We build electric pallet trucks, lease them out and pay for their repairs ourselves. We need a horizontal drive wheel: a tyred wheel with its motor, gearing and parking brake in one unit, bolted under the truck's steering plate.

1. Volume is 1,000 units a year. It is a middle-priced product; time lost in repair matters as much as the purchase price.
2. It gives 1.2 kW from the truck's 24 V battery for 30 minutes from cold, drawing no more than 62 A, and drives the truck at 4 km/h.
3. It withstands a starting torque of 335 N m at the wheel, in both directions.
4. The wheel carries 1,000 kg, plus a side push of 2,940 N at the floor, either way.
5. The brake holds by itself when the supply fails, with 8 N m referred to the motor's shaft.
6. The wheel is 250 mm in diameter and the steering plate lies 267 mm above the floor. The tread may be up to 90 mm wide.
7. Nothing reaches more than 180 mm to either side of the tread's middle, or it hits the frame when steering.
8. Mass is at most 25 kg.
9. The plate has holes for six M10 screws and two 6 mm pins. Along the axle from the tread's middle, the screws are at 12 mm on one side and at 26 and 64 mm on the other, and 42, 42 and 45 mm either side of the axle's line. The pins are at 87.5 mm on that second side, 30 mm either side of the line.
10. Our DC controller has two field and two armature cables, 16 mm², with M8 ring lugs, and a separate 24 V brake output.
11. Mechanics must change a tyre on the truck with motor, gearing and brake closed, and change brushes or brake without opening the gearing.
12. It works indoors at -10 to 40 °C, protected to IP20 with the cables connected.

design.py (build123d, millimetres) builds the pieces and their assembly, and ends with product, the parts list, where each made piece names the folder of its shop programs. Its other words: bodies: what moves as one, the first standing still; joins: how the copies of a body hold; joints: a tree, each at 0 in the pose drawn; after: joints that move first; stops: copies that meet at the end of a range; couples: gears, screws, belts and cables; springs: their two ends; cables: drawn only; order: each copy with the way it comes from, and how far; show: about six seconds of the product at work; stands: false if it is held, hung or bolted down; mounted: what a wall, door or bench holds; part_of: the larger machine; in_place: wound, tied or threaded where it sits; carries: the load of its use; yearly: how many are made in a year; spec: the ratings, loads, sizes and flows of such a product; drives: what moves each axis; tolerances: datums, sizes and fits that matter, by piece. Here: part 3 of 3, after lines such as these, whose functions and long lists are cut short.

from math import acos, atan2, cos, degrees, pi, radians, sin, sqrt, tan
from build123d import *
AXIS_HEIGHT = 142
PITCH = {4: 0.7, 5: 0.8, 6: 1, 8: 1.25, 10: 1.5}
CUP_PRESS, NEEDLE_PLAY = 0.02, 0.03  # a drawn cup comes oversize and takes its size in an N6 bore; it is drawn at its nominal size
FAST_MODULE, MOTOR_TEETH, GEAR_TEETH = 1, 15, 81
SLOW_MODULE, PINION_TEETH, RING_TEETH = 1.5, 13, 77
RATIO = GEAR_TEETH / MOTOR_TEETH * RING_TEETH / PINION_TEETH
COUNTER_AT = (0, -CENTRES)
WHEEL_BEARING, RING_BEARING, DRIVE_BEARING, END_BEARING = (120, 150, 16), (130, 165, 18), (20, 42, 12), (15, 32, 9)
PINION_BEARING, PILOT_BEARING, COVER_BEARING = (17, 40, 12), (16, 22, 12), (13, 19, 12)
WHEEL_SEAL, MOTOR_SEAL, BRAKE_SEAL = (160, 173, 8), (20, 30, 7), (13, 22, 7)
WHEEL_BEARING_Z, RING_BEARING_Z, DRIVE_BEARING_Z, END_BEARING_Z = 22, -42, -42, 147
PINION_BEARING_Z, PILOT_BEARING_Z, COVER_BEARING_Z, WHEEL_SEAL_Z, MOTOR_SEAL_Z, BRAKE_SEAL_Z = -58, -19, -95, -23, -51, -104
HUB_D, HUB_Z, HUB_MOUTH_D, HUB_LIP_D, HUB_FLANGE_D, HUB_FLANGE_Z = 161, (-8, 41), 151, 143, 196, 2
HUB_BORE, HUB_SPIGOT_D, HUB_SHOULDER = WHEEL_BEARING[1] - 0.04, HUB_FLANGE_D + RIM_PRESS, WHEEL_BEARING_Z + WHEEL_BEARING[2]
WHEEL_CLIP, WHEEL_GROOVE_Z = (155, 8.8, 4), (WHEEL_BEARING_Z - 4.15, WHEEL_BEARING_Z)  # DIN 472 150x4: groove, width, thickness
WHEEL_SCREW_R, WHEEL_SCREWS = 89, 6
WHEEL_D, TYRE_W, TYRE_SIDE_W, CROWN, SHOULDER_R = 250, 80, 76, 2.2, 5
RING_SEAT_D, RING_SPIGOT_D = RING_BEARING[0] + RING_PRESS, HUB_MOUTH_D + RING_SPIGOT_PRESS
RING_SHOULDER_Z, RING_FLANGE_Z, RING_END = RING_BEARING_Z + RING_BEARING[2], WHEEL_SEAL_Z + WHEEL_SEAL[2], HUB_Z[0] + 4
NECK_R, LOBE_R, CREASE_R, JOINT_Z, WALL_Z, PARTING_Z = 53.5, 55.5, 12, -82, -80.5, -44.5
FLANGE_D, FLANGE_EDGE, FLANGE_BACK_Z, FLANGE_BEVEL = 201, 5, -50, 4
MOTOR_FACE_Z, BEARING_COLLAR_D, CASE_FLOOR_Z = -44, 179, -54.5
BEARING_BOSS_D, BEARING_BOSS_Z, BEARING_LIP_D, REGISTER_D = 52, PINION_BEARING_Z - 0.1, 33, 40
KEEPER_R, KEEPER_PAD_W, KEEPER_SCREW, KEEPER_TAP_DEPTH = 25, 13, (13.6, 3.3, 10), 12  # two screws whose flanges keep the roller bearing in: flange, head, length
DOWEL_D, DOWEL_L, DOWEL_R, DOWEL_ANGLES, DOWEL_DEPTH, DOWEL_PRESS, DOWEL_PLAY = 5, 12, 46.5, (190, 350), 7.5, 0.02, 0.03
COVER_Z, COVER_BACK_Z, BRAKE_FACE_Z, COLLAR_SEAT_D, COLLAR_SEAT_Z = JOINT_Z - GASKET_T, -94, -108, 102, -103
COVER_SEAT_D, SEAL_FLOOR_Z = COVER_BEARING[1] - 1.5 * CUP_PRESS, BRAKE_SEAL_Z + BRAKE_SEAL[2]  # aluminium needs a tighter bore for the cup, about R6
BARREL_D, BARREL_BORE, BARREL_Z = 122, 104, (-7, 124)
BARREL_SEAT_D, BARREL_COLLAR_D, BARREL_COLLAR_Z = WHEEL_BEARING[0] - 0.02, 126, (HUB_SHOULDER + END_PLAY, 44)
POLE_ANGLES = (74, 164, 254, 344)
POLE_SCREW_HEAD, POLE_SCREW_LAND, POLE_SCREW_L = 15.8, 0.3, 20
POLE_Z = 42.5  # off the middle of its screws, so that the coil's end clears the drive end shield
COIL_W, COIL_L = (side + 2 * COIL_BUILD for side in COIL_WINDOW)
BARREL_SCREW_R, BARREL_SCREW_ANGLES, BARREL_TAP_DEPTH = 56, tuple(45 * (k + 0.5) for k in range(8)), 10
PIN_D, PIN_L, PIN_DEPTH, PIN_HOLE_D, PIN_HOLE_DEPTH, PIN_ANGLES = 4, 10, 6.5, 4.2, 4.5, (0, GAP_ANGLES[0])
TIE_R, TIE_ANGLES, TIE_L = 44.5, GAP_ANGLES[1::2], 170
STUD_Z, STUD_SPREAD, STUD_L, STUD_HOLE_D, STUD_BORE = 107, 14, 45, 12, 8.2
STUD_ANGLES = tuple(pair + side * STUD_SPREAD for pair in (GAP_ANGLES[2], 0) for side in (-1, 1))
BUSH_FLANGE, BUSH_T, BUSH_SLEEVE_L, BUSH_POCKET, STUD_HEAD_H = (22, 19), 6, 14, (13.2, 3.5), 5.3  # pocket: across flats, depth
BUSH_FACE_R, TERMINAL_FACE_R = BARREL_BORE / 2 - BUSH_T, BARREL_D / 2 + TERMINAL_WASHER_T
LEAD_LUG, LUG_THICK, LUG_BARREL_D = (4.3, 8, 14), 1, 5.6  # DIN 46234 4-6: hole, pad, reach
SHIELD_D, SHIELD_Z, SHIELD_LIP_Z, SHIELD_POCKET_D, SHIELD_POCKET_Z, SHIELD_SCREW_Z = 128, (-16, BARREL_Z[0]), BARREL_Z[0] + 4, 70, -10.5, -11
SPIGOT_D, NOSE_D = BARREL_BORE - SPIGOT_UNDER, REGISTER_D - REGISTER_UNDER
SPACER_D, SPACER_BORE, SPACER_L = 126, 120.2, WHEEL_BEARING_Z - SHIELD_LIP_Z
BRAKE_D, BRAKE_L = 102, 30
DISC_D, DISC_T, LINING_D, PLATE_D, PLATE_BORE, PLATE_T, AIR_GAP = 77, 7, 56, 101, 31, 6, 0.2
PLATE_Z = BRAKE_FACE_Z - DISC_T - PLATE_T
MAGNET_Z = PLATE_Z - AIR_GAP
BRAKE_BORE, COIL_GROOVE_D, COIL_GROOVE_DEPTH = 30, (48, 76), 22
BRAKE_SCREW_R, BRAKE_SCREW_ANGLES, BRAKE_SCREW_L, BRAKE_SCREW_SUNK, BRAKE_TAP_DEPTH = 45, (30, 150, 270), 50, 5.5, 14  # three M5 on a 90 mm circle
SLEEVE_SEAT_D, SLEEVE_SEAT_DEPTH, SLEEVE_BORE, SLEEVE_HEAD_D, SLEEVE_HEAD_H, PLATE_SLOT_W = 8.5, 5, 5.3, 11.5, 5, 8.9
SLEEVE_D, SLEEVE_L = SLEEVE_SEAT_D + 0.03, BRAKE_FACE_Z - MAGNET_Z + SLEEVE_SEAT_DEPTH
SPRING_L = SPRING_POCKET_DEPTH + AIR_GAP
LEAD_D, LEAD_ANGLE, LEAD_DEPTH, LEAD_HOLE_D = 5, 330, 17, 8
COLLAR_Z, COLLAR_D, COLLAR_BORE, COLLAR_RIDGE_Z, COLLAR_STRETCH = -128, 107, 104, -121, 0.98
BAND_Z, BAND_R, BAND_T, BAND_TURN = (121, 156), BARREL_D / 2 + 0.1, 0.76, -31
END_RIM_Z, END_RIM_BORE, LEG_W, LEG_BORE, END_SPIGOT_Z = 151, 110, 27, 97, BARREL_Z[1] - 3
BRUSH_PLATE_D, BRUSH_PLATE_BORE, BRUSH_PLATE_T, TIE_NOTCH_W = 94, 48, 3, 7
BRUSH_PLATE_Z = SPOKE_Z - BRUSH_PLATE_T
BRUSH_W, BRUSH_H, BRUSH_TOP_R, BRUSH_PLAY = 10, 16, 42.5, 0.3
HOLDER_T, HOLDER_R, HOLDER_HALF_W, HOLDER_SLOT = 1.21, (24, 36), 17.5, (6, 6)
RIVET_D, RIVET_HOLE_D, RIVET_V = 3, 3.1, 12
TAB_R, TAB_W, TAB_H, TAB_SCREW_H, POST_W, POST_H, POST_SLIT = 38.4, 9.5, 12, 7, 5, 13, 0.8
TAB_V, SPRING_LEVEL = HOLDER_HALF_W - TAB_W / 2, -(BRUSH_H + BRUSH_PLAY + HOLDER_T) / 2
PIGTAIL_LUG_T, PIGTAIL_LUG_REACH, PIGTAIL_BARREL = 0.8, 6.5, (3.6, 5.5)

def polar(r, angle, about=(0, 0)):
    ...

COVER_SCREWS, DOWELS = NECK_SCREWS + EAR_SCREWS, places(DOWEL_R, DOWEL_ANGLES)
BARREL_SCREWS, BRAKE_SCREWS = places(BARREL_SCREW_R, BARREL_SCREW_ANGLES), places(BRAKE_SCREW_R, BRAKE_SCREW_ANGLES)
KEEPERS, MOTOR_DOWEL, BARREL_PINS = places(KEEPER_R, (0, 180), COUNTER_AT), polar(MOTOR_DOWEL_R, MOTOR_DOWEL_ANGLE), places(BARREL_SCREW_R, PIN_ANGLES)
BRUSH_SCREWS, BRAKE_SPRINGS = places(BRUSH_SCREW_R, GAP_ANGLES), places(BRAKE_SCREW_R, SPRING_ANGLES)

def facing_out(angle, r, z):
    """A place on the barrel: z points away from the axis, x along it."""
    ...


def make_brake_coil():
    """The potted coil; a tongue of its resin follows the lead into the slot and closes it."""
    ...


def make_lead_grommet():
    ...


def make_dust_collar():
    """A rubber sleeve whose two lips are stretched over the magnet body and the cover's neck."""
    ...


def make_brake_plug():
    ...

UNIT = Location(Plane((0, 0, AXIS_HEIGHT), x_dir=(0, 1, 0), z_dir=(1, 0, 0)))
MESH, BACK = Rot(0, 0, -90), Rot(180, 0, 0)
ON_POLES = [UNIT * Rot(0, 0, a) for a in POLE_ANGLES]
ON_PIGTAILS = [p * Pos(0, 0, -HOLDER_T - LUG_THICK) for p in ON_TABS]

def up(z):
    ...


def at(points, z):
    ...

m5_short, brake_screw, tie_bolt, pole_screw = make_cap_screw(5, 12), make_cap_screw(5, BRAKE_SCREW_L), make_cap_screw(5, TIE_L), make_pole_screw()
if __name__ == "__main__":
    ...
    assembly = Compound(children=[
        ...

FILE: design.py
        UNIT * up(MAGNET_Z) * make_brake_coil(),  # Brake coil-1
        UNIT * facing_out(LEAD_ANGLE, BRAKE_D / 2, MAGNET_Z - LEAD_DEPTH) * make_lead_grommet(),  # Lead grommet-1
        *[p * BACK * brake_screw for p in at(BRAKE_SCREWS, MAGNET_Z - BRAKE_L + BRAKE_SCREW_SUNK)],  # Brake screw, thread lock
        UNIT * up(MAGNET_Z - BRAKE_L) * make_brake_plug(),  # Brake plug-1
        UNIT * up(COLLAR_Z) * make_dust_collar(),  # Dust collar-1
    ])


def copies(name, count):
    return [f"{name}-{k + 1}" for k in range(count)]


def put(names, way=None, travel=0):
    step = {"put": [n if n[0] == "@" or n[-1].isdigit() else n + "-1" for n in ([names] if isinstance(names, str) else names)]}
    return step | ({"from": list(way), "travel": travel} if way else {})


def bearing(name, k=1):
    return [f"{name} inner ring-{k}", f"{name} outer ring-{k}"]


def world(x, y, z):
    return [round(v, 2) for v in (z, x, y + AXIS_HEIGHT)]


def around(r, angle, z):
    return world(*polar(r, angle), z)


def outward(angle, way=1):
    return [0, round(way * cos(radians(angle)), 5), round(way * sin(radians(angle)), 5)]


def cable(d, finish, points, start=None, end=None):
    """A cable on the frame through the points; its ends leave and arrive along start and end, if given."""
    ways = [(Vector(b) - Vector(a)).normalized() for a, b in zip(points, points[1:])]
    ways = [Vector(start or ways[0]), *[a + b for a, b in zip(ways, ways[1:])], Vector(end or ways[-1])]
    return {"d": d, "finish": finish, "through": [["frame", list(p), [round(v, 3) for v in w.normalized()]] for p, w in zip(points, ways)]}


def rounded(point):
    return [round(v, 2) for v in point]


def field_lead(stud, goal):
    """A strip that is brazed along the head of a stud and runs to a coil's end."""
    head = STUD_HEAD_R - FIELD_STRIP / 2
    points = [around(head, stud, STUD_Z - 1), around(head + 1, stud + (goal - stud) / 3, STUD_Z - 13), around(COIL_START_R, goal, COIL_END)]
    return cable(FIELD_STRIP, RED, points, LEFT)


def armature_lead(stud, z, pole, way):
    """A lead that is brazed across the head of a stud at z, runs round the armature either way, and bends up to the lug on a brush's holder."""
    mouth = Vector(TAB_R + HOLDER_T + LUG_THICK - LUG_BARREL_D / 2 - 0.2, -TAB_V)
    r, goal, rise = mouth.length, pole + degrees(atan2(mouth.Y, mouth.X)), BRUSH_PLATE_Z - TAB_SCREW_H - LEAD_LUG[2] - z
    bend = degrees(rise / r)
    run = way * (goal - stud) % 360 - bend
    steps = round(run / 27)
    level_run = [around(ARMATURE_LEAD_R if 0 < k < steps else STUD_HEAD_R - ARMATURE_LEAD_D / 2, stud + way * run * k / max(steps, 1), z) for k in range(steps + 1)]
    turn = [around(r, goal - way * bend * (1 - sin(radians(a))), z + rise * (1 - cos(radians(a)))) for a in (45, 90)]
    lead = cable(ARMATURE_LEAD_D, RED, level_run + turn, outward(stud + way * 90), RIGHT)
    lead["through"][steps][2] = outward(stud + way * (run * bool(steps) + 90))
    return lead


def link(d, finish, r, first, last, z, rise):
    """A link that leaves a face at z, runs round the axis from one angle to the other, and comes back to that face."""
    ramp = degrees(3 * abs(rise) / r)
    steps = max(round((last - first - 2 * ramp) / 25), 1)
    middle = [around(r, first + ramp + (last - first - 2 * ramp) * k / steps, z + rise) for k in range(steps + 1)]
    way = lambda angle, lift: Vector(outward(angle + 90)) + Vector(lift, 0, 0)
    lead = cable(d, finish, [around(r, first, z), *middle, around(r, last, z)], way(first, 0.75 * rise / abs(rise)), way(last, -0.75 * rise / abs(rise)))
    for k, point in enumerate(lead["through"][1:-1]):
        point[2] = outward(first + ramp + (last - first - 2 * ramp) * k / steps + 90)
    return lead


def pigtail(place, lug):
    """A slack loop from the brush's outer end to its lug."""
    root = (place * Pos(BRUSH_TOP_R, BRUSH_W / 2 - 2, BRUSH_PLATE_Z - BRUSH_H + 2.5)).position
    mouth, out = (lug * Pos(PIGTAIL_LUG_REACH, 0, -PIGTAIL_BARREL[1])).position, (place * Pos(1, 0, 0)).position - place.position
    shoulders = [p + out * (BRUSH_TOP_R + 5 - p.dot(out) + place.position.dot(out)) for p in (root, mouth)]
    lead = cable(2, RED, [rounded(p) for p in (root, shoulders[0], (shoulders[0] + shoulders[1]) / 2 + out * 7.5, shoulders[1], mouth)], out, -out)
    lead["through"][1][2], lead["through"][3][2] = lead["through"][0][2], lead["through"][4][2]
    return lead


RED, LEFT, RIGHT = "#a3241c rubber", (-1, 0, 0), (1, 0, 0)
# A field coil starts on one side of its pole, near the barrel, and finishes on the other, near the armature
COIL_END, COIL_START_R, COIL_FINISH_R, COIL_TAIL_ANGLE = POLE_Z + COIL_L / 2, 48.5, 39.5, 9
FIELD_STRIP, ARMATURE_LEAD_D, ARMATURE_LEAD_R, STUD_HEAD_R = 2, 4, 35, BUSH_FACE_R - STUD_HEAD_H  # sleeved flat strip 2 x 6, drawn round, and wire of 6 mm2
# The brake lead lies wound round the neck: radius, degrees and station along its way
LEAD_Z = MAGNET_Z - LEAD_DEPTH
LEAD_WAY = [(COIL_GROOVE_D[1] / 2 - 0.2, LEAD_ANGLE, LEAD_Z), (BRAKE_D / 2 + 3, LEAD_ANGLE, LEAD_Z), (71, 343, -137), (69, 365, -129), (63, 398, -113), (60, 425, -100), (56, 450, -95),
            (55.8, 480, -91), (55.8, 510, -88.5), (56, 538, -87.5), (58.5, 561, -89), (65, 579, -93), (65, 593, -98.5), (61, 612, -102), (59, 632, -102.5), (61.5, 662, -103),
            (62, 695, -105), (60, 725, -109), (56.3, 760, -111), (56.3, 810, -109.5), (56.3, 842, -106.5), (56.3, 872, -104), (56.3, 910, -104), (56.8, 948, -105),
            (58, 985, -107.5), (56.5, 1025, -108), (56.3, 1065, -104), (56, 1105, -102), (56, 1140, -103), (56, 1168, -101.5), (56.5, 1210, -96.5), (60, 1244, -94.5),
            (62, 1267, -99), (60.5, 1292, -109.5), (57, 1319, -122.5), (55.5, 1345, -135), (58, 1372, -133), (67, 1397, -116), (68, 1420, -97), (64, 1447, -89), (67, 1475, -87)]
# Its two cores stand free at the end, as (across, height over the axis, station)
CORE_WAYS = {"black plastic": [(43, 54, -86), (39, 67, -86), (35, 79, -93), (33, 89, -100)], "white plastic": [(45, 54, -87), (41, 67, -88), (37, 80, -92), (35, 91, -96)]}

WHEEL = ["Tyre-1", "Wheel rim-1", "Wheel hub-1", "Ring gear-1", "Wheel bearing outer ring-1", "Wheel circlip-1", "Ring gear bearing inner ring-1", "Wheel seal-1",
         *copies("Tyre washer", WHEEL_SCREWS), *copies("Tyre screw, thread lock", WHEEL_SCREWS), *copies("Ring gear screw, thread lock", WHEEL_SCREWS)]
COUNTERSHAFT = ["Pinion shaft-1", "Gear key-1", "Intermediate gear-1", "Gear circlip-1", "Pinion bearing inner ring-1"]
ARMATURE = ["Motor shaft-1", "Armature core-1", "Armature winding-1", "Commutator-1", "Drive bearing inner ring-1", "End bearing inner ring-1", "Hub key-1", "Brake hub-1",
            "Hub circlip-1", "Friction disc-1"]
WOUND_ARMATURE = "frameless wound armature for a DC motor 24 V 1200 W 2700 rpm 4.2 N m, class F: core 70 x 70, 25 slots, commutator 44"
IRON, BLACK, STEEL, PHOSPHATED, BRASS = "ductile iron", "#19191b paint", "steel", "blackened steel", "brass"


def made(name, material, finish, **more):
    return {name: {"folder": name.lower().replace(" ", "_"), "material": material, "finish": finish, **more}}


def bought_bearing(name, kind, grams=None):
    masses = [{"material": "bearing steel 100Cr6", "finish": STEEL, "grams": g} for g in grams] if grams else [{}, {}]
    return {f"{name} {ring} ring": {"bought": kind, **mass} for ring, mass in zip(("inner", "outer"), masses)}


def bought(kind, material, finish, grams, **more):
    return {"bought": kind, "material": material, "finish": finish, "grams": grams, **more}


def seat(point, z, d, position=0.03, size="H7"):
    return {"at": [*point, z], "d": d, "size": size, "position": position}


def sized(*rounds):
    """Bands on the rounds of a turned piece, each as (diameter, station, band)."""
    return [{"at": [0, 0, z], "d": d, "size": size} for d, z, size in rounds]


def toleranced(features, *datums):
    return {"general": "ISO 2768-mK", **({"datums": list(datums)} if datums else {}), "features": features}


def face(r, z, band=0.05):
    return {"at": [0, r, z], "place": band}


product = {
    "name": "Horizontal drive wheel for pallet trucks, 24 V 1.2 kW",
    "yearly": 1000,
    "part_of": "electric pallet truck", "stands": False, "mounted": ["Housing-1"],
    "pieces": {
        **made("Housing", IRON, BLACK),
        **made("Gear cover", "aluminium A356", BLACK),
        **made("Cover gasket", "card", "#3a3f3c plastic"),  # aramid fibre jointing
        **made("Tyre", "rubber", "#dcb414 plastic"),
        **made("Wheel rim", "aluminium A356", BLACK),  # heat treated to T6
        **made("Wheel hub", IRON, BLACK),
        **made("Bearing spacer", "mild steel S235", STEEL),
        **made("Ring gear", "alloy steel 42CrMo4", PHOSPHATED),
        **made("Pinion shaft", "case-hardening steel 16MnCr5", STEEL),
        **made("Intermediate gear", "case-hardening steel 16MnCr5", STEEL),
        **made("Motor barrel", "mild steel S235", "zinc steel"),
        **made("Pole shoe", "sintered steel", STEEL),  # soft-magnetic iron powder, without carbon
        **made("Drive end shield", IRON, "cast iron"),
        **made("Motor shaft", "alloy steel 42CrMo4", STEEL),
        **made("Commutator end shield", "aluminium A356", "#2e2f33 paint"),
        **made("Brush plate", "phenolic laminate", "#4a2414 plastic"),  # the glass-cloth grade, for the brushes' heat
        **made("Brush holder", "brass C260", BRASS),  # half-hard strip

        **made("Brush band", "steel DC01", BRASS),  # zinc with a yellow passivation
        **made("Terminal bush", "bakelite", "#b5702f plastic"),
        **made("Terminal washer", "bakelite", "#b5702f plastic"),
        **made("Brake magnet body", "mild steel S235", "zinc steel"),
        **made("Brake armature plate", "mild steel S235", PHOSPHATED),
        **made("Brake face", "mild steel S235", PHOSPHATED),
        **made("Brake hub", "steel C45", PHOSPHATED),
        **made("Brake sleeve", "free-cutting steel 11SMnPb30", "zinc steel"),
        **made("Brake spring", "spring steel", STEEL),
        **made("Dust collar", "rubber NBR", "#26262b rubber"),
        # The wider clearances allow for the tight rings, and for a barrel that runs 20 K warmer than the hub
        **bought_bearing("Wheel bearing", "deep groove ball bearing 61824-2RS C4 120x150x16, high-temperature grease", (200, 310)),
        **bought_bearing("Ring gear bearing", "deep groove ball bearing 61826-2RS C3 130x165x18", (320, 480)),
        **bought_bearing("Pinion bearing", "cylindrical roller bearing NUP203 17x40x12", (22, 50)),
        **bought_bearing("Drive bearing", "BEARING 6004"),
        **bought_bearing("End bearing", "BEARING 6002"),
        "Pilot bearing": bought("drawn cup needle bearing BK1612 16x22x12, closed end", "bearing steel 100Cr6", STEEL, 14),
        "Cover bearing": bought("drawn cup needle bearing HK1312 13x19x12", "bearing steel 100Cr6", STEEL, 10),
        "Wheel seal": bought("V-ring seal VL-160", "rubber NBR", "black rubber", 16),
        "Motor seal": bought("radial shaft seal 20x30x7", "rubber NBR", "black rubber", 5),
        "Cover seal": bought("radial shaft seal 13x22x7", "rubber NBR", "black rubber", 4),
        "Field coil": bought("series field coil, 11 turns of taped copper strip 2 x 6, 62 A, class F", "copper", "#8f2f1c plastic", 280),
        "Armature core": bought(WOUND_ARMATURE, "electrical steel M400-50A", STEEL, 1430),
        "Armature winding": bought(WOUND_ARMATURE, "copper", "copper", 520),
        "Commutator": bought(WOUND_ARMATURE, "copper", "copper", 210),
        "Brush": bought("copper graphite brush 10 x 16 x 20 with pigtail", "copper", "#3d302b paint", 15),  # three quarters copper, the rest graphite
        "Brush spring": bought("spiral brush spring 5 x 0.35, 6 N", "stainless spring steel 301", STEEL, 1.6, flexible=True),
        "Lead lug": bought("ring lug DIN 46234 4-6, tinned copper", "copper", "zinc steel", 1.5),
        "Pigtail lug": bought("angled ring lug M4 for 3 mm2 braid, tinned copper", "copper", "zinc steel", 0.7),
        "Clinch nut": {"bought": "CLINCH M4"},
        "Pigtail washer": {"bought": "DIN137 M4"},  # this and the other spring and wave washers are drawn as flat rings
        "Pigtail screw": {"bought": "ISO7045 M4x6"},
        "Terminal stud": {"bought": f"ISO4017 M8x{STUD_L}", "material": "brass C260", "finish": BRASS},
        "Terminal nut": {"bought": "ISO4032 M8", "material": "brass C360", "finish": BRASS},
        "Steel washer": {"bought": "ISO7089 M8", "finish": "zinc steel"},
        "Tyre washer": {"bought": "ISO7089 M8", "finish": "zinc steel"},  # the 300 HV grade, for screws of class 10.9
        "Brass washer": {"bought": "ISO7089 M8", "material": "brass C260", "finish": BRASS},
        "Spring washer": bought("spring lock washer DIN 127 M8", "spring steel", "blackened steel", 1.6),
        "Wave washer": bought("wave spring washer 26 x 31.5, 3 mm free, 110 N at 1.5 mm", "spring steel", "blackened steel", 1.2),
        "Brake coil": bought("potted brake coil 24 V 25 W with suppressor diode, for an 8 N m spring brake", "copper", "#20201e plastic", 300),
        "Friction disc": bought("brake friction disc 77 x 7, lined both sides, splined, 8 N m", "aluminium 6061-T6", "#4b4238 paint", 60),  # linings bonded to the carrier
        "Lead grommet": bought("rubber grommet 5 x 8", "rubber NBR", "black rubber", 0.5),
        "Brake plug": bought("rubber hole plug 30", "rubber NBR", "black rubber", 3.5),
        "Gear key": bought("parallel key DIN 6885 A 5x5x18", "steel C45", STEEL, 3.3),
        "Hub key": bought("parallel key DIN 6885 A 4x4x14", "steel C45", STEEL, 1.6),
        "Gear circlip": bought("circlip DIN 471 16x1", "spring steel", "blackened steel", 0.7, flexible=True),
        "Hub circlip": bought("circlip DIN 471 11x1", "spring steel", "blackened steel", 0.4, flexible=True),
        "Wheel circlip": bought("circlip DIN 472 150x4", "spring steel", "blackened steel", 105),
        "Keeper screw, thread lock": bought(f"flanged button head screw ISO 7380-2 M6x{KEEPER_SCREW[2]}", "bolt steel 23MnB4", "blackened steel", 4,
                                            threads=[{"male": True, "d": 6, "pitch": PITCH[6], "from": [0, 0, 0], "to": [0, 0, -KEEPER_SCREW[2]]}]),
        "Pole screw": bought(f"countersunk cross-recessed screw ISO 7046 M8x{POLE_SCREW_L}, thread lock", "bolt steel 23MnB4", "zinc steel", 9,
                             threads=[{"male": True, "d": 8, "pitch": PITCH[8], "from": [0, 0, -4.5], "to": [0, 0, -POLE_SCREW_L]}]),
        "Motor bolt, thread lock": {"bought": "ISO4762 M8x25"},
        "Tyre screw, thread lock": {"bought": "ISO4762 M8x20", "finish": "zinc steel"},
        "Ring gear screw, thread lock": {"bought": "ISO4762 M6x16", "finish": "zinc steel"},
        "Cover screw, thread lock": {"bought": "ISO4762 M5x16", "finish": "zinc steel"},
        "Shield screw, thread lock": {"bought": "ISO4762 M5x12"},
        "Brake screw, thread lock": {"bought": f"ISO4762 M5x{BRAKE_SCREW_L}", "finish": "zinc steel"},
        "Tie bolt": bought(f"motor through bolt M5x{TIE_L} with socket head", "bolt steel 23MnB4", "zinc steel", 28,
                           threads=[{"male": True, "d": 5, "pitch": PITCH[5], "from": [0, 0, 25 - TIE_L], "to": [0, 0, -TIE_L]}]),
        "Brush plate screw, thread lock": {"bought": "ISO7045 M4x10"},
        "Band screw": {"bought": "ISO7045 M4x12"},
        "Band nut": {"bought": "ISO10511 M4"},
        "Dowel": {"bought": f"ISO2338 {DOWEL_D}x{DOWEL_L}"},
        "Barrel dowel": {"bought": f"ISO2338 {PIN_D}x{PIN_L}"},
        "Rivet": {"bought": f"RIVET {RIVET_D}x{BRUSH_PLATE_T + HOLDER_T:g}", "finish": BRASS},
    },
    # The friction disc also slides 0.1 on its hub's spline, the brushes slide in their holders as they wear, and the bearings' balls run at their own speed
    "bodies": {"frame": ["Housing-1"], "wheel": WHEEL, "countershaft": COUNTERSHAFT, "armature": ARMATURE, "brake plate": ["Brake armature plate-1"]},
    "joins": [
        ["Tyre-1", "Wheel rim-1", "overmould"],  # on a blasted and primed tread
        # Their screws, of class 10.9, draw them home on bare, dry faces: the rim's with 35 N m, the ring gear's with 15
        ["Wheel rim-1", "Wheel hub-1", "press"], ["Ring gear-1", "Wheel hub-1", "press"],
        ["Wheel bearing outer ring-1", "Wheel hub-1", "press"], ["Ring gear bearing inner ring-1", "Ring gear-1", "press"], ["Wheel circlip-1", "Wheel hub-1", "snap"],
        ["Pilot bearing-1", "Drive end shield-1", "press"], ["Cover bearing-1", "Gear cover-1", "press"],
        # The shaft seals' rubber jackets are 0.3 over their bores and their lips 1 under their tracks, the V-ring is stretched from 144; all are drawn as fitted
        ["Wheel seal-1", "Ring gear-1", "press"], ["Motor seal-1", "Drive end shield-1", "press"], ["Cover seal-1", "Gear cover-1", "press"],
        *[[pin, piece, "press"] for pin, piece in zip(copies("Dowel", 3), ("Housing-1", "Housing-1", "Drive end shield-1"))],
        *[[pin, "Motor barrel-1", "press"] for pin in copies("Barrel dowel", 2)],
        *[[sleeve, "Brake magnet body-1", "press"] for sleeve in copies("Brake sleeve", 3)],
        *[[name + "-1", "Pinion shaft-1", "press"] for name in ("Pinion bearing inner ring", "Intermediate gear")],
        *[[name + "-1", "Motor shaft-1", "press"] for name in ("Drive bearing inner ring", "End bearing inner ring", "Armature core", "Commutator")],
        ["Gear circlip-1", "Pinion shaft-1", "snap"], ["Hub circlip-1", "Motor shaft-1", "snap"],
        *[[nut, holder, "press"] for nut, holder in zip(copies("Clinch nut", 4), copies("Brush holder", 4))],
        *[[spring, holder, "crimp"] for spring, holder in zip(copies("Brush spring", 4), copies("Brush holder", 4))],  # the post's prongs are pinched over the spring's end
        ["Brush band-1", "Commutator end shield-1", "clamp"],
        ["Brake coil-1", "Brake magnet body-1", "glue"],  # potted in epoxy
        ["Lead grommet-1", "Brake magnet body-1", "press"], ["Brake plug-1", "Brake magnet body-1", "press"],
        ["Dust collar-1", "Gear cover-1", "press"],  # stretched on by hand, over the magnet body too
    ],
    "joints": [
        {"name": "wheel", "type": "hinge", "on": "frame", "moves": "wheel", "at": world(0, 0, 0), "axis": [1, 0, 0], "after": {"brake": AIR_GAP}},
        {"name": "countershaft", "type": "hinge", "on": "frame", "moves": "countershaft", "at": world(*COUNTER_AT, PINION_BEARING_Z), "axis": [1, 0, 0]},
        {"name": "armature", "type": "hinge", "on": "frame", "moves": "armature", "at": world(0, 0, POLE_Z), "axis": [1, 0, 0]},
        # The coil pulls the plate through the gap; the range is that of a new disc, and grows to 0.6 with wear
        {"name": "brake", "type": "slide", "on": "frame", "moves": "brake plate", "at": world(0, 0, PLATE_Z), "axis": [-1, 0, 0], "range": [0, AIR_GAP]},
    ],
    "stops": [{"joint": "brake", "at": 0, "between": ["Brake armature plate-1", "Friction disc-1"]},
              {"joint": "brake", "at": AIR_GAP, "between": ["Brake armature plate-1", "Brake magnet body-1"]}],
    "couples": [{"follows": "countershaft", "drive": "wheel", "ratio": RING_TEETH / PINION_TEETH, "between": ["Pinion shaft-1", "Ring gear-1"]},
                {"follows": "armature", "drive": "countershaft", "ratio": -GEAR_TEETH / MOTOR_TEETH, "between": ["Motor shaft-1", "Intermediate gear-1"]}],
    "springs": [{"copy": f"Brake spring-{k + 1}", "from": ["frame", world(*p, PLATE_Z - SPRING_L)], "to": ["brake plate", world(*p, PLATE_Z)]} for k, p in enumerate(BRAKE_SPRINGS)],
    # 4.2 N m and 2,700 rpm at the motor; the peak is the truck controller's current limit, about 2.5 times the rated torque. The gears lose about 5 % of both
    "drives": [{"joint": "wheel", "by": ["Motor barrel-1", "Armature core-1"], "rated": 134, "peak": 335, "speed": round(2700 * 6 / RATIO), "brake": True}],
    "carries": [{"on": ["Tyre-1"], "newtons": 9810}],  # in the truck the foot is on top, so the floor pushes the tyre toward it
    # Supply: the truck's 24 V battery, through its fuse, emergency disconnect, main contactor and speed controller. Opening any of them cuts both rails.
    # Motor rail, 24 V 62 A (130 A peak): the controller's 16 mm2 cables end on the studs. D1 - four field coils in series - D2; A1 and A2 - opposite brushes in pairs.
    # Brake rail, 24 V 1 A: the controller's brake output, by the grey two-core lead to the coil. Without current the springs apply the brake.
    # The leads are brazed to the studs' heads before these go into their bushes, so no inner joint is pressed through plastic. All carry 5.2 A/mm2 at 62 A.
    "cables": [
        # Field, 12 mm2: the four like coils are linked finish to finish and start to start, so that the poles alternate N, S, N, S
        field_lead(STUD_ANGLES[0], POLE_ANGLES[1] + COIL_TAIL_ANGLE),
        *[link(FIELD_STRIP, RED, r, a + side * COIL_TAIL_ANGLE, a + 90 + side * COIL_TAIL_ANGLE, COIL_END, 3)
          for a, r, side in ((POLE_ANGLES[0], COIL_FINISH_R, -1), (POLE_ANGLES[3], COIL_START_R, 1), (POLE_ANGLES[2], COIL_FINISH_R, -1))],
        field_lead(STUD_ANGLES[1], POLE_ANGLES[2] + COIL_TAIL_ANGLE),
        # Armature, 2 x 6 mm2 from each stud: every brush has a lead of its own for its 31 A, whose lug lies face to face with the pigtail's
        *[armature_lead(STUD_ANGLES[2], STUD_Z - 1.5, POLE_ANGLES[k], way) for k, way in ((3, -1), (1, 1))],
        *[armature_lead(STUD_ANGLES[3], STUD_Z - 5.5, POLE_ANGLES[k], way) for k, way in ((0, 1), (2, -1))],
        *[pigtail(*places) for places in zip(ON_POLES, ON_PIGTAILS)],
        cable(LEAD_D, "#b4b4ba plastic", [around(*p) for p in LEAD_WAY], outward(LEAD_ANGLE)),
        *[cable(1.8, finish, [around(*LEAD_WAY[-1]), *[world(*p) for p in way]]) for finish, way in CORE_WAYS.items()],
    ],
    "order": [
        put("Housing"), put(copies("Dowel", 2), LEFT, 30),
        {"group": "motor", "steps": [
            put("Motor barrel"), put("Barrel dowel-1", LEFT, 15), put("Barrel dowel-2", RIGHT, 15),
            *[step for k, a in enumerate(POLE_ANGLES, 1) for step in (
                {"group": f"pole {k}", "steps": [put(f"Pole shoe-{k}"), put(f"Field coil-{k}", outward(a), 30)]}, put(f"@pole {k}", LEFT, 110),
                put([f"Pole screw-{2 * k - 1}", f"Pole screw-{2 * k}"], outward(a), 30))],
            {"group": "hub", "steps": [put("Wheel hub"), put(bearing("Wheel bearing"), LEFT, 55), put("Wheel circlip", LEFT, 40)]},
            put("@hub", LEFT, 60), put("Bearing spacer", LEFT, 45),
            {"group": "drive end", "steps": [put("Drive end shield"), put("Motor seal", RIGHT, 55), put("Pilot bearing", LEFT, 55), put("Dowel-3", LEFT, 25)]},
            put("@drive end", LEFT, 45), put(copies("Shield screw, thread lock", 8), LEFT, 60),
            {"group": "ring", "steps": [put("Ring gear"), put("Wheel seal", LEFT, 35), put(bearing("Ring gear bearing"), LEFT, 25)]},
            put("@ring", LEFT, 60), put(copies("Ring gear screw, thread lock", WHEEL_SCREWS), RIGHT, 150),
            # The lower spring washer takes up the settling of the insulators; the truck's lug goes between the brass washers
            *[step for k, a in enumerate(STUD_ANGLES, 1) for step in (
                put(f"Terminal bush-{k}", outward(a, -1), 20), put(f"Terminal stud-{k}", outward(a, -1), 50),
                *[put(name, outward(a), 35) for name in (f"Terminal washer-{k}", f"Steel washer-{k}", f"Spring washer-{k}", f"Terminal nut-{k}", f"Brass washer-{k}",
                                                        f"Brass washer-{k + 4}", f"Spring washer-{k + 4}", f"Terminal nut-{k + 4}")])],
            # The winder presses core and commutator on this shaft, then winds, varnishes, skims and balances the armature on it
            {"group": "armature", "steps": [put("Motor shaft"), put(["Armature core", "Armature winding", "Commutator"], RIGHT, 170),
                                            put(bearing("Drive bearing"), LEFT, 110), put(bearing("End bearing"), RIGHT, 20)]},
            put("@armature", RIGHT, 265),
            {"group": "brush end", "steps": [
                put("Commutator end shield"), put("Wave washer", LEFT, 45),
                {"group": "brush gear", "steps": [
                    put("Brush plate"),
                    *[step for k, a in enumerate(POLE_ANGLES, 1) for step in (
                        {"group": f"holder {k}", "steps": [put(f"Brush holder-{k}"), put(f"Clinch nut-{k}", outward(a, -1), 20)]}, put(f"@holder {k}", LEFT, 20))],
                    put(copies("Rivet", 8), RIGHT, 15), put(copies("Brush spring", 4), LEFT, 25)]},
                put("@brush gear", LEFT, 35), put(copies("Brush plate screw, thread lock", 4), LEFT, 40)]},
            put("@brush end", RIGHT, 45), put(copies("Tie bolt", 2), RIGHT, 185),
            *[{**put(f"Lead lug-{k}"), "path": [outward(a, 7), [5, 0, 0], outward(a, 45)]} for k, a in enumerate(POLE_ANGLES, 1)],
            *[put(f"{name}-{k}", outward(a), 45) for k, a in enumerate(POLE_ANGLES, 1) for name in ("Brush", "Pigtail lug", "Pigtail washer", "Pigtail screw")]]},
        # Both gear rooms are packed with grease, which is not drawn
        put("@motor", RIGHT, 165), put(copies("Motor bolt, thread lock", 5), LEFT, 60),
        {"group": "countershaft", "steps": [put("Pinion shaft"), put(bearing("Pinion bearing"), LEFT, 50), put("Gear key", (0, 0, -1), 15), put("Intermediate gear", LEFT, 40),
                                            put("Gear circlip", LEFT, 20)]},
        put("@countershaft", LEFT, 125), put(copies("Keeper screw, thread lock", 2), LEFT, 85), put("Cover gasket", LEFT, 55),
        {"group": "cover", "steps": [put("Gear cover"), put("Cover bearing", RIGHT, 20), put("Cover seal", LEFT, 20)]},
        put("@cover", LEFT, 55), put(copies("Cover screw, thread lock", 6), LEFT, 45),
        put("Brake face", LEFT, 30), put("Hub key", (0, 0, -1), 15), put("Brake hub", LEFT, 30), put("Hub circlip", LEFT, 10), put("Friction disc", LEFT, 30),
        {"group": "magnet", "steps": [put("Brake magnet body"), put("Brake coil", RIGHT, 30), put("Lead grommet", outward(LEAD_ANGLE), 15), put(copies("Brake spring", 6), RIGHT, 25),
                                      put("Brake armature plate", RIGHT, 20), put(copies("Brake sleeve", 3), RIGHT, 25)]},
        put("@magnet", LEFT, 30), put(copies("Brake screw, thread lock", 3), LEFT, 60), put("Brake plug", LEFT, 15), put("Dust collar", LEFT, 55),
        put("Brush band", RIGHT, 50), put("Band screw", outward(BAND_TURN + 90), 20), put("Band nut", outward(BAND_TURN - 90), 15),
        # The tyre goes on last and comes off first, with motor, gears and brake closed
        {"group": "tyre", "steps": [put("Wheel rim"), {**put("Tyre"), "in_place": "poured"}]},
        put("@tyre", RIGHT, 210), put(copies("Tyre washer", WHEEL_SCREWS), RIGHT, 175), put(copies("Tyre screw, thread lock", WHEEL_SCREWS), RIGHT, 175),
    ],
    "show": [{"move": {"brake": AIR_GAP}, "seconds": 0.3}, {"move": {"wheel": 1080}, "seconds": 3, "steady": True}, {"move": {"wheel": 360}, "seconds": 2.4},
             {"move": {"brake": 0}, "seconds": 0.3}],
    "tolerances": {
        "Housing": toleranced([seat((0, 0), FLANGE_BACK_Z, REGISTER_D, 0.02), seat(COUNTER_AT, PINION_BEARING_Z + 5, PINION_BEARING[1], 0.02),
                               seat((0, 0), RING_BEARING_Z + 9, RING_BEARING[1], 0.05), seat(MOTOR_DOWEL, FLANGE_BACK_Z, DOWEL_D + DOWEL_PLAY, 0.02),
                               *[seat(p, JOINT_Z + 3, DOWEL_D - DOWEL_PRESS, 0.02) for p in DOWELS]], [0, NECK_R - 3, JOINT_Z], [0, REGISTER_D / 2, FLANGE_BACK_Z]),
        "Gear cover": toleranced([seat((0, 0), COVER_BEARING_Z + 6, COVER_SEAT_D, 0.02, "JS6"), *sized((BRAKE_SEAL[1], BRAKE_SEAL_Z + 4, "H8")),
                                  *[seat(p, COVER_Z - 3, DOWEL_D + DOWEL_PLAY, 0.02) for p in DOWELS]], [0, NECK_R - 3, COVER_Z]),
        "Wheel rim": toleranced(sized((HUB_FLANGE_D, HUB_FLANGE_Z - 5, "H7"))),
        "Wheel hub": toleranced(sized((HUB_BORE, WHEEL_BEARING_Z + 8, "JS6"), (HUB_MOUTH_D, HUB_Z[0] + 3, "H7"), (HUB_SPIGOT_D, HUB_FLANGE_Z - 5, "js6"))
                                + [face(HUB_BORE / 2 + 1.5, WHEEL_GROOVE_Z[0])], [0, HUB_LIP_D / 2 + 1.5, HUB_SHOULDER]),
        "Ring gear": toleranced(sized((RING_SEAT_D, RING_BEARING_Z + 9, "js5"), (RING_SPIGOT_D, RING_END - 2, "js6"))),
        "Bearing spacer": toleranced(sized((SPACER_BORE, SPACER_L / 2, "H9")) + [face(SPACER_D / 2 - 1, SPACER_L)], [0, SPACER_D / 2 - 1, 0]),
        "Motor barrel": toleranced(sized((BARREL_SEAT_D, 0, "js6"), (BARREL_BORE, BARREL_Z[1] - 2, "JS7")) + [face(BARREL_COLLAR_D / 2 - 1, BARREL_COLLAR_Z[0])],
                                   [0, BARREL_SCREW_R, BARREL_Z[0]]),
        "Drive end shield": toleranced(sized((WHEEL_BEARING[0], SHIELD_Z[1] + 2, "H7"), (NOSE_D, MOTOR_FACE_Z - 4, "js6"), (DRIVE_BEARING[1], DRIVE_BEARING_Z + 6, "H7"),
                                             (MOTOR_SEAL[1], MOTOR_SEAL_Z + 3, "H8"))
                                       + [seat(COUNTER_AT, PILOT_BEARING_Z + 6, PILOT_BEARING[1] - CUP_PRESS, 0.02, "JS6"), face(SHIELD_D / 2 - 2, SHIELD_LIP_Z),
                                          seat(MOTOR_DOWEL, MOTOR_FACE_Z + 3, DOWEL_D - DOWEL_PRESS, 0.02)], [0, BARREL_SCREW_R, SHIELD_Z[1]], [0, NOSE_D / 2, MOTOR_FACE_Z - 4]),
        "Commutator end shield": toleranced(sized((END_BEARING[1], END_BEARING_Z + 5, "H7"), (SPIGOT_D, END_SPIGOT_Z + 2, "js7"))),
        "Brake magnet body": toleranced([*[seat(p, -SLEEVE_SEAT_DEPTH / 2, SLEEVE_SEAT_D, 0.1) for p in BRAKE_SCREWS],
                                         *[{"at": [x + SLEEVE_SEAT_D / 2 - 0.7, y, -SLEEVE_SEAT_DEPTH], "place": 0.03} for x, y in BRAKE_SCREWS]], [0, BRAKE_BORE / 2 + 4, 0]),
        "Brake sleeve": toleranced(sized((SLEEVE_D, 3, "js7")) + [face(SLEEVE_D / 2, SLEEVE_L, 0.03)], [0, SLEEVE_D / 2 - 1, 0]),
    },
    # IP20 holds with the truck's cables connected and the boots from the box over the studs
    "spec": {"grams": 25000, "volts": 24, "watts": 1490, "rpm": 2700, "ip": 20, "use": "vehicle", "celsius": [-10, 40],
             # Stall at the current limit, and a side push of 0.3 times the wheel load, either way, where the tread meets the floor
             "loads": [{"joint": "wheel", "newton_metres": 335}, *[{"on": "Tyre-1", "newtons": 2940, "way": list(way), "at": world(0, WHEEL_D / 2, 0)} for way in (RIGHT, LEFT)]]},
}
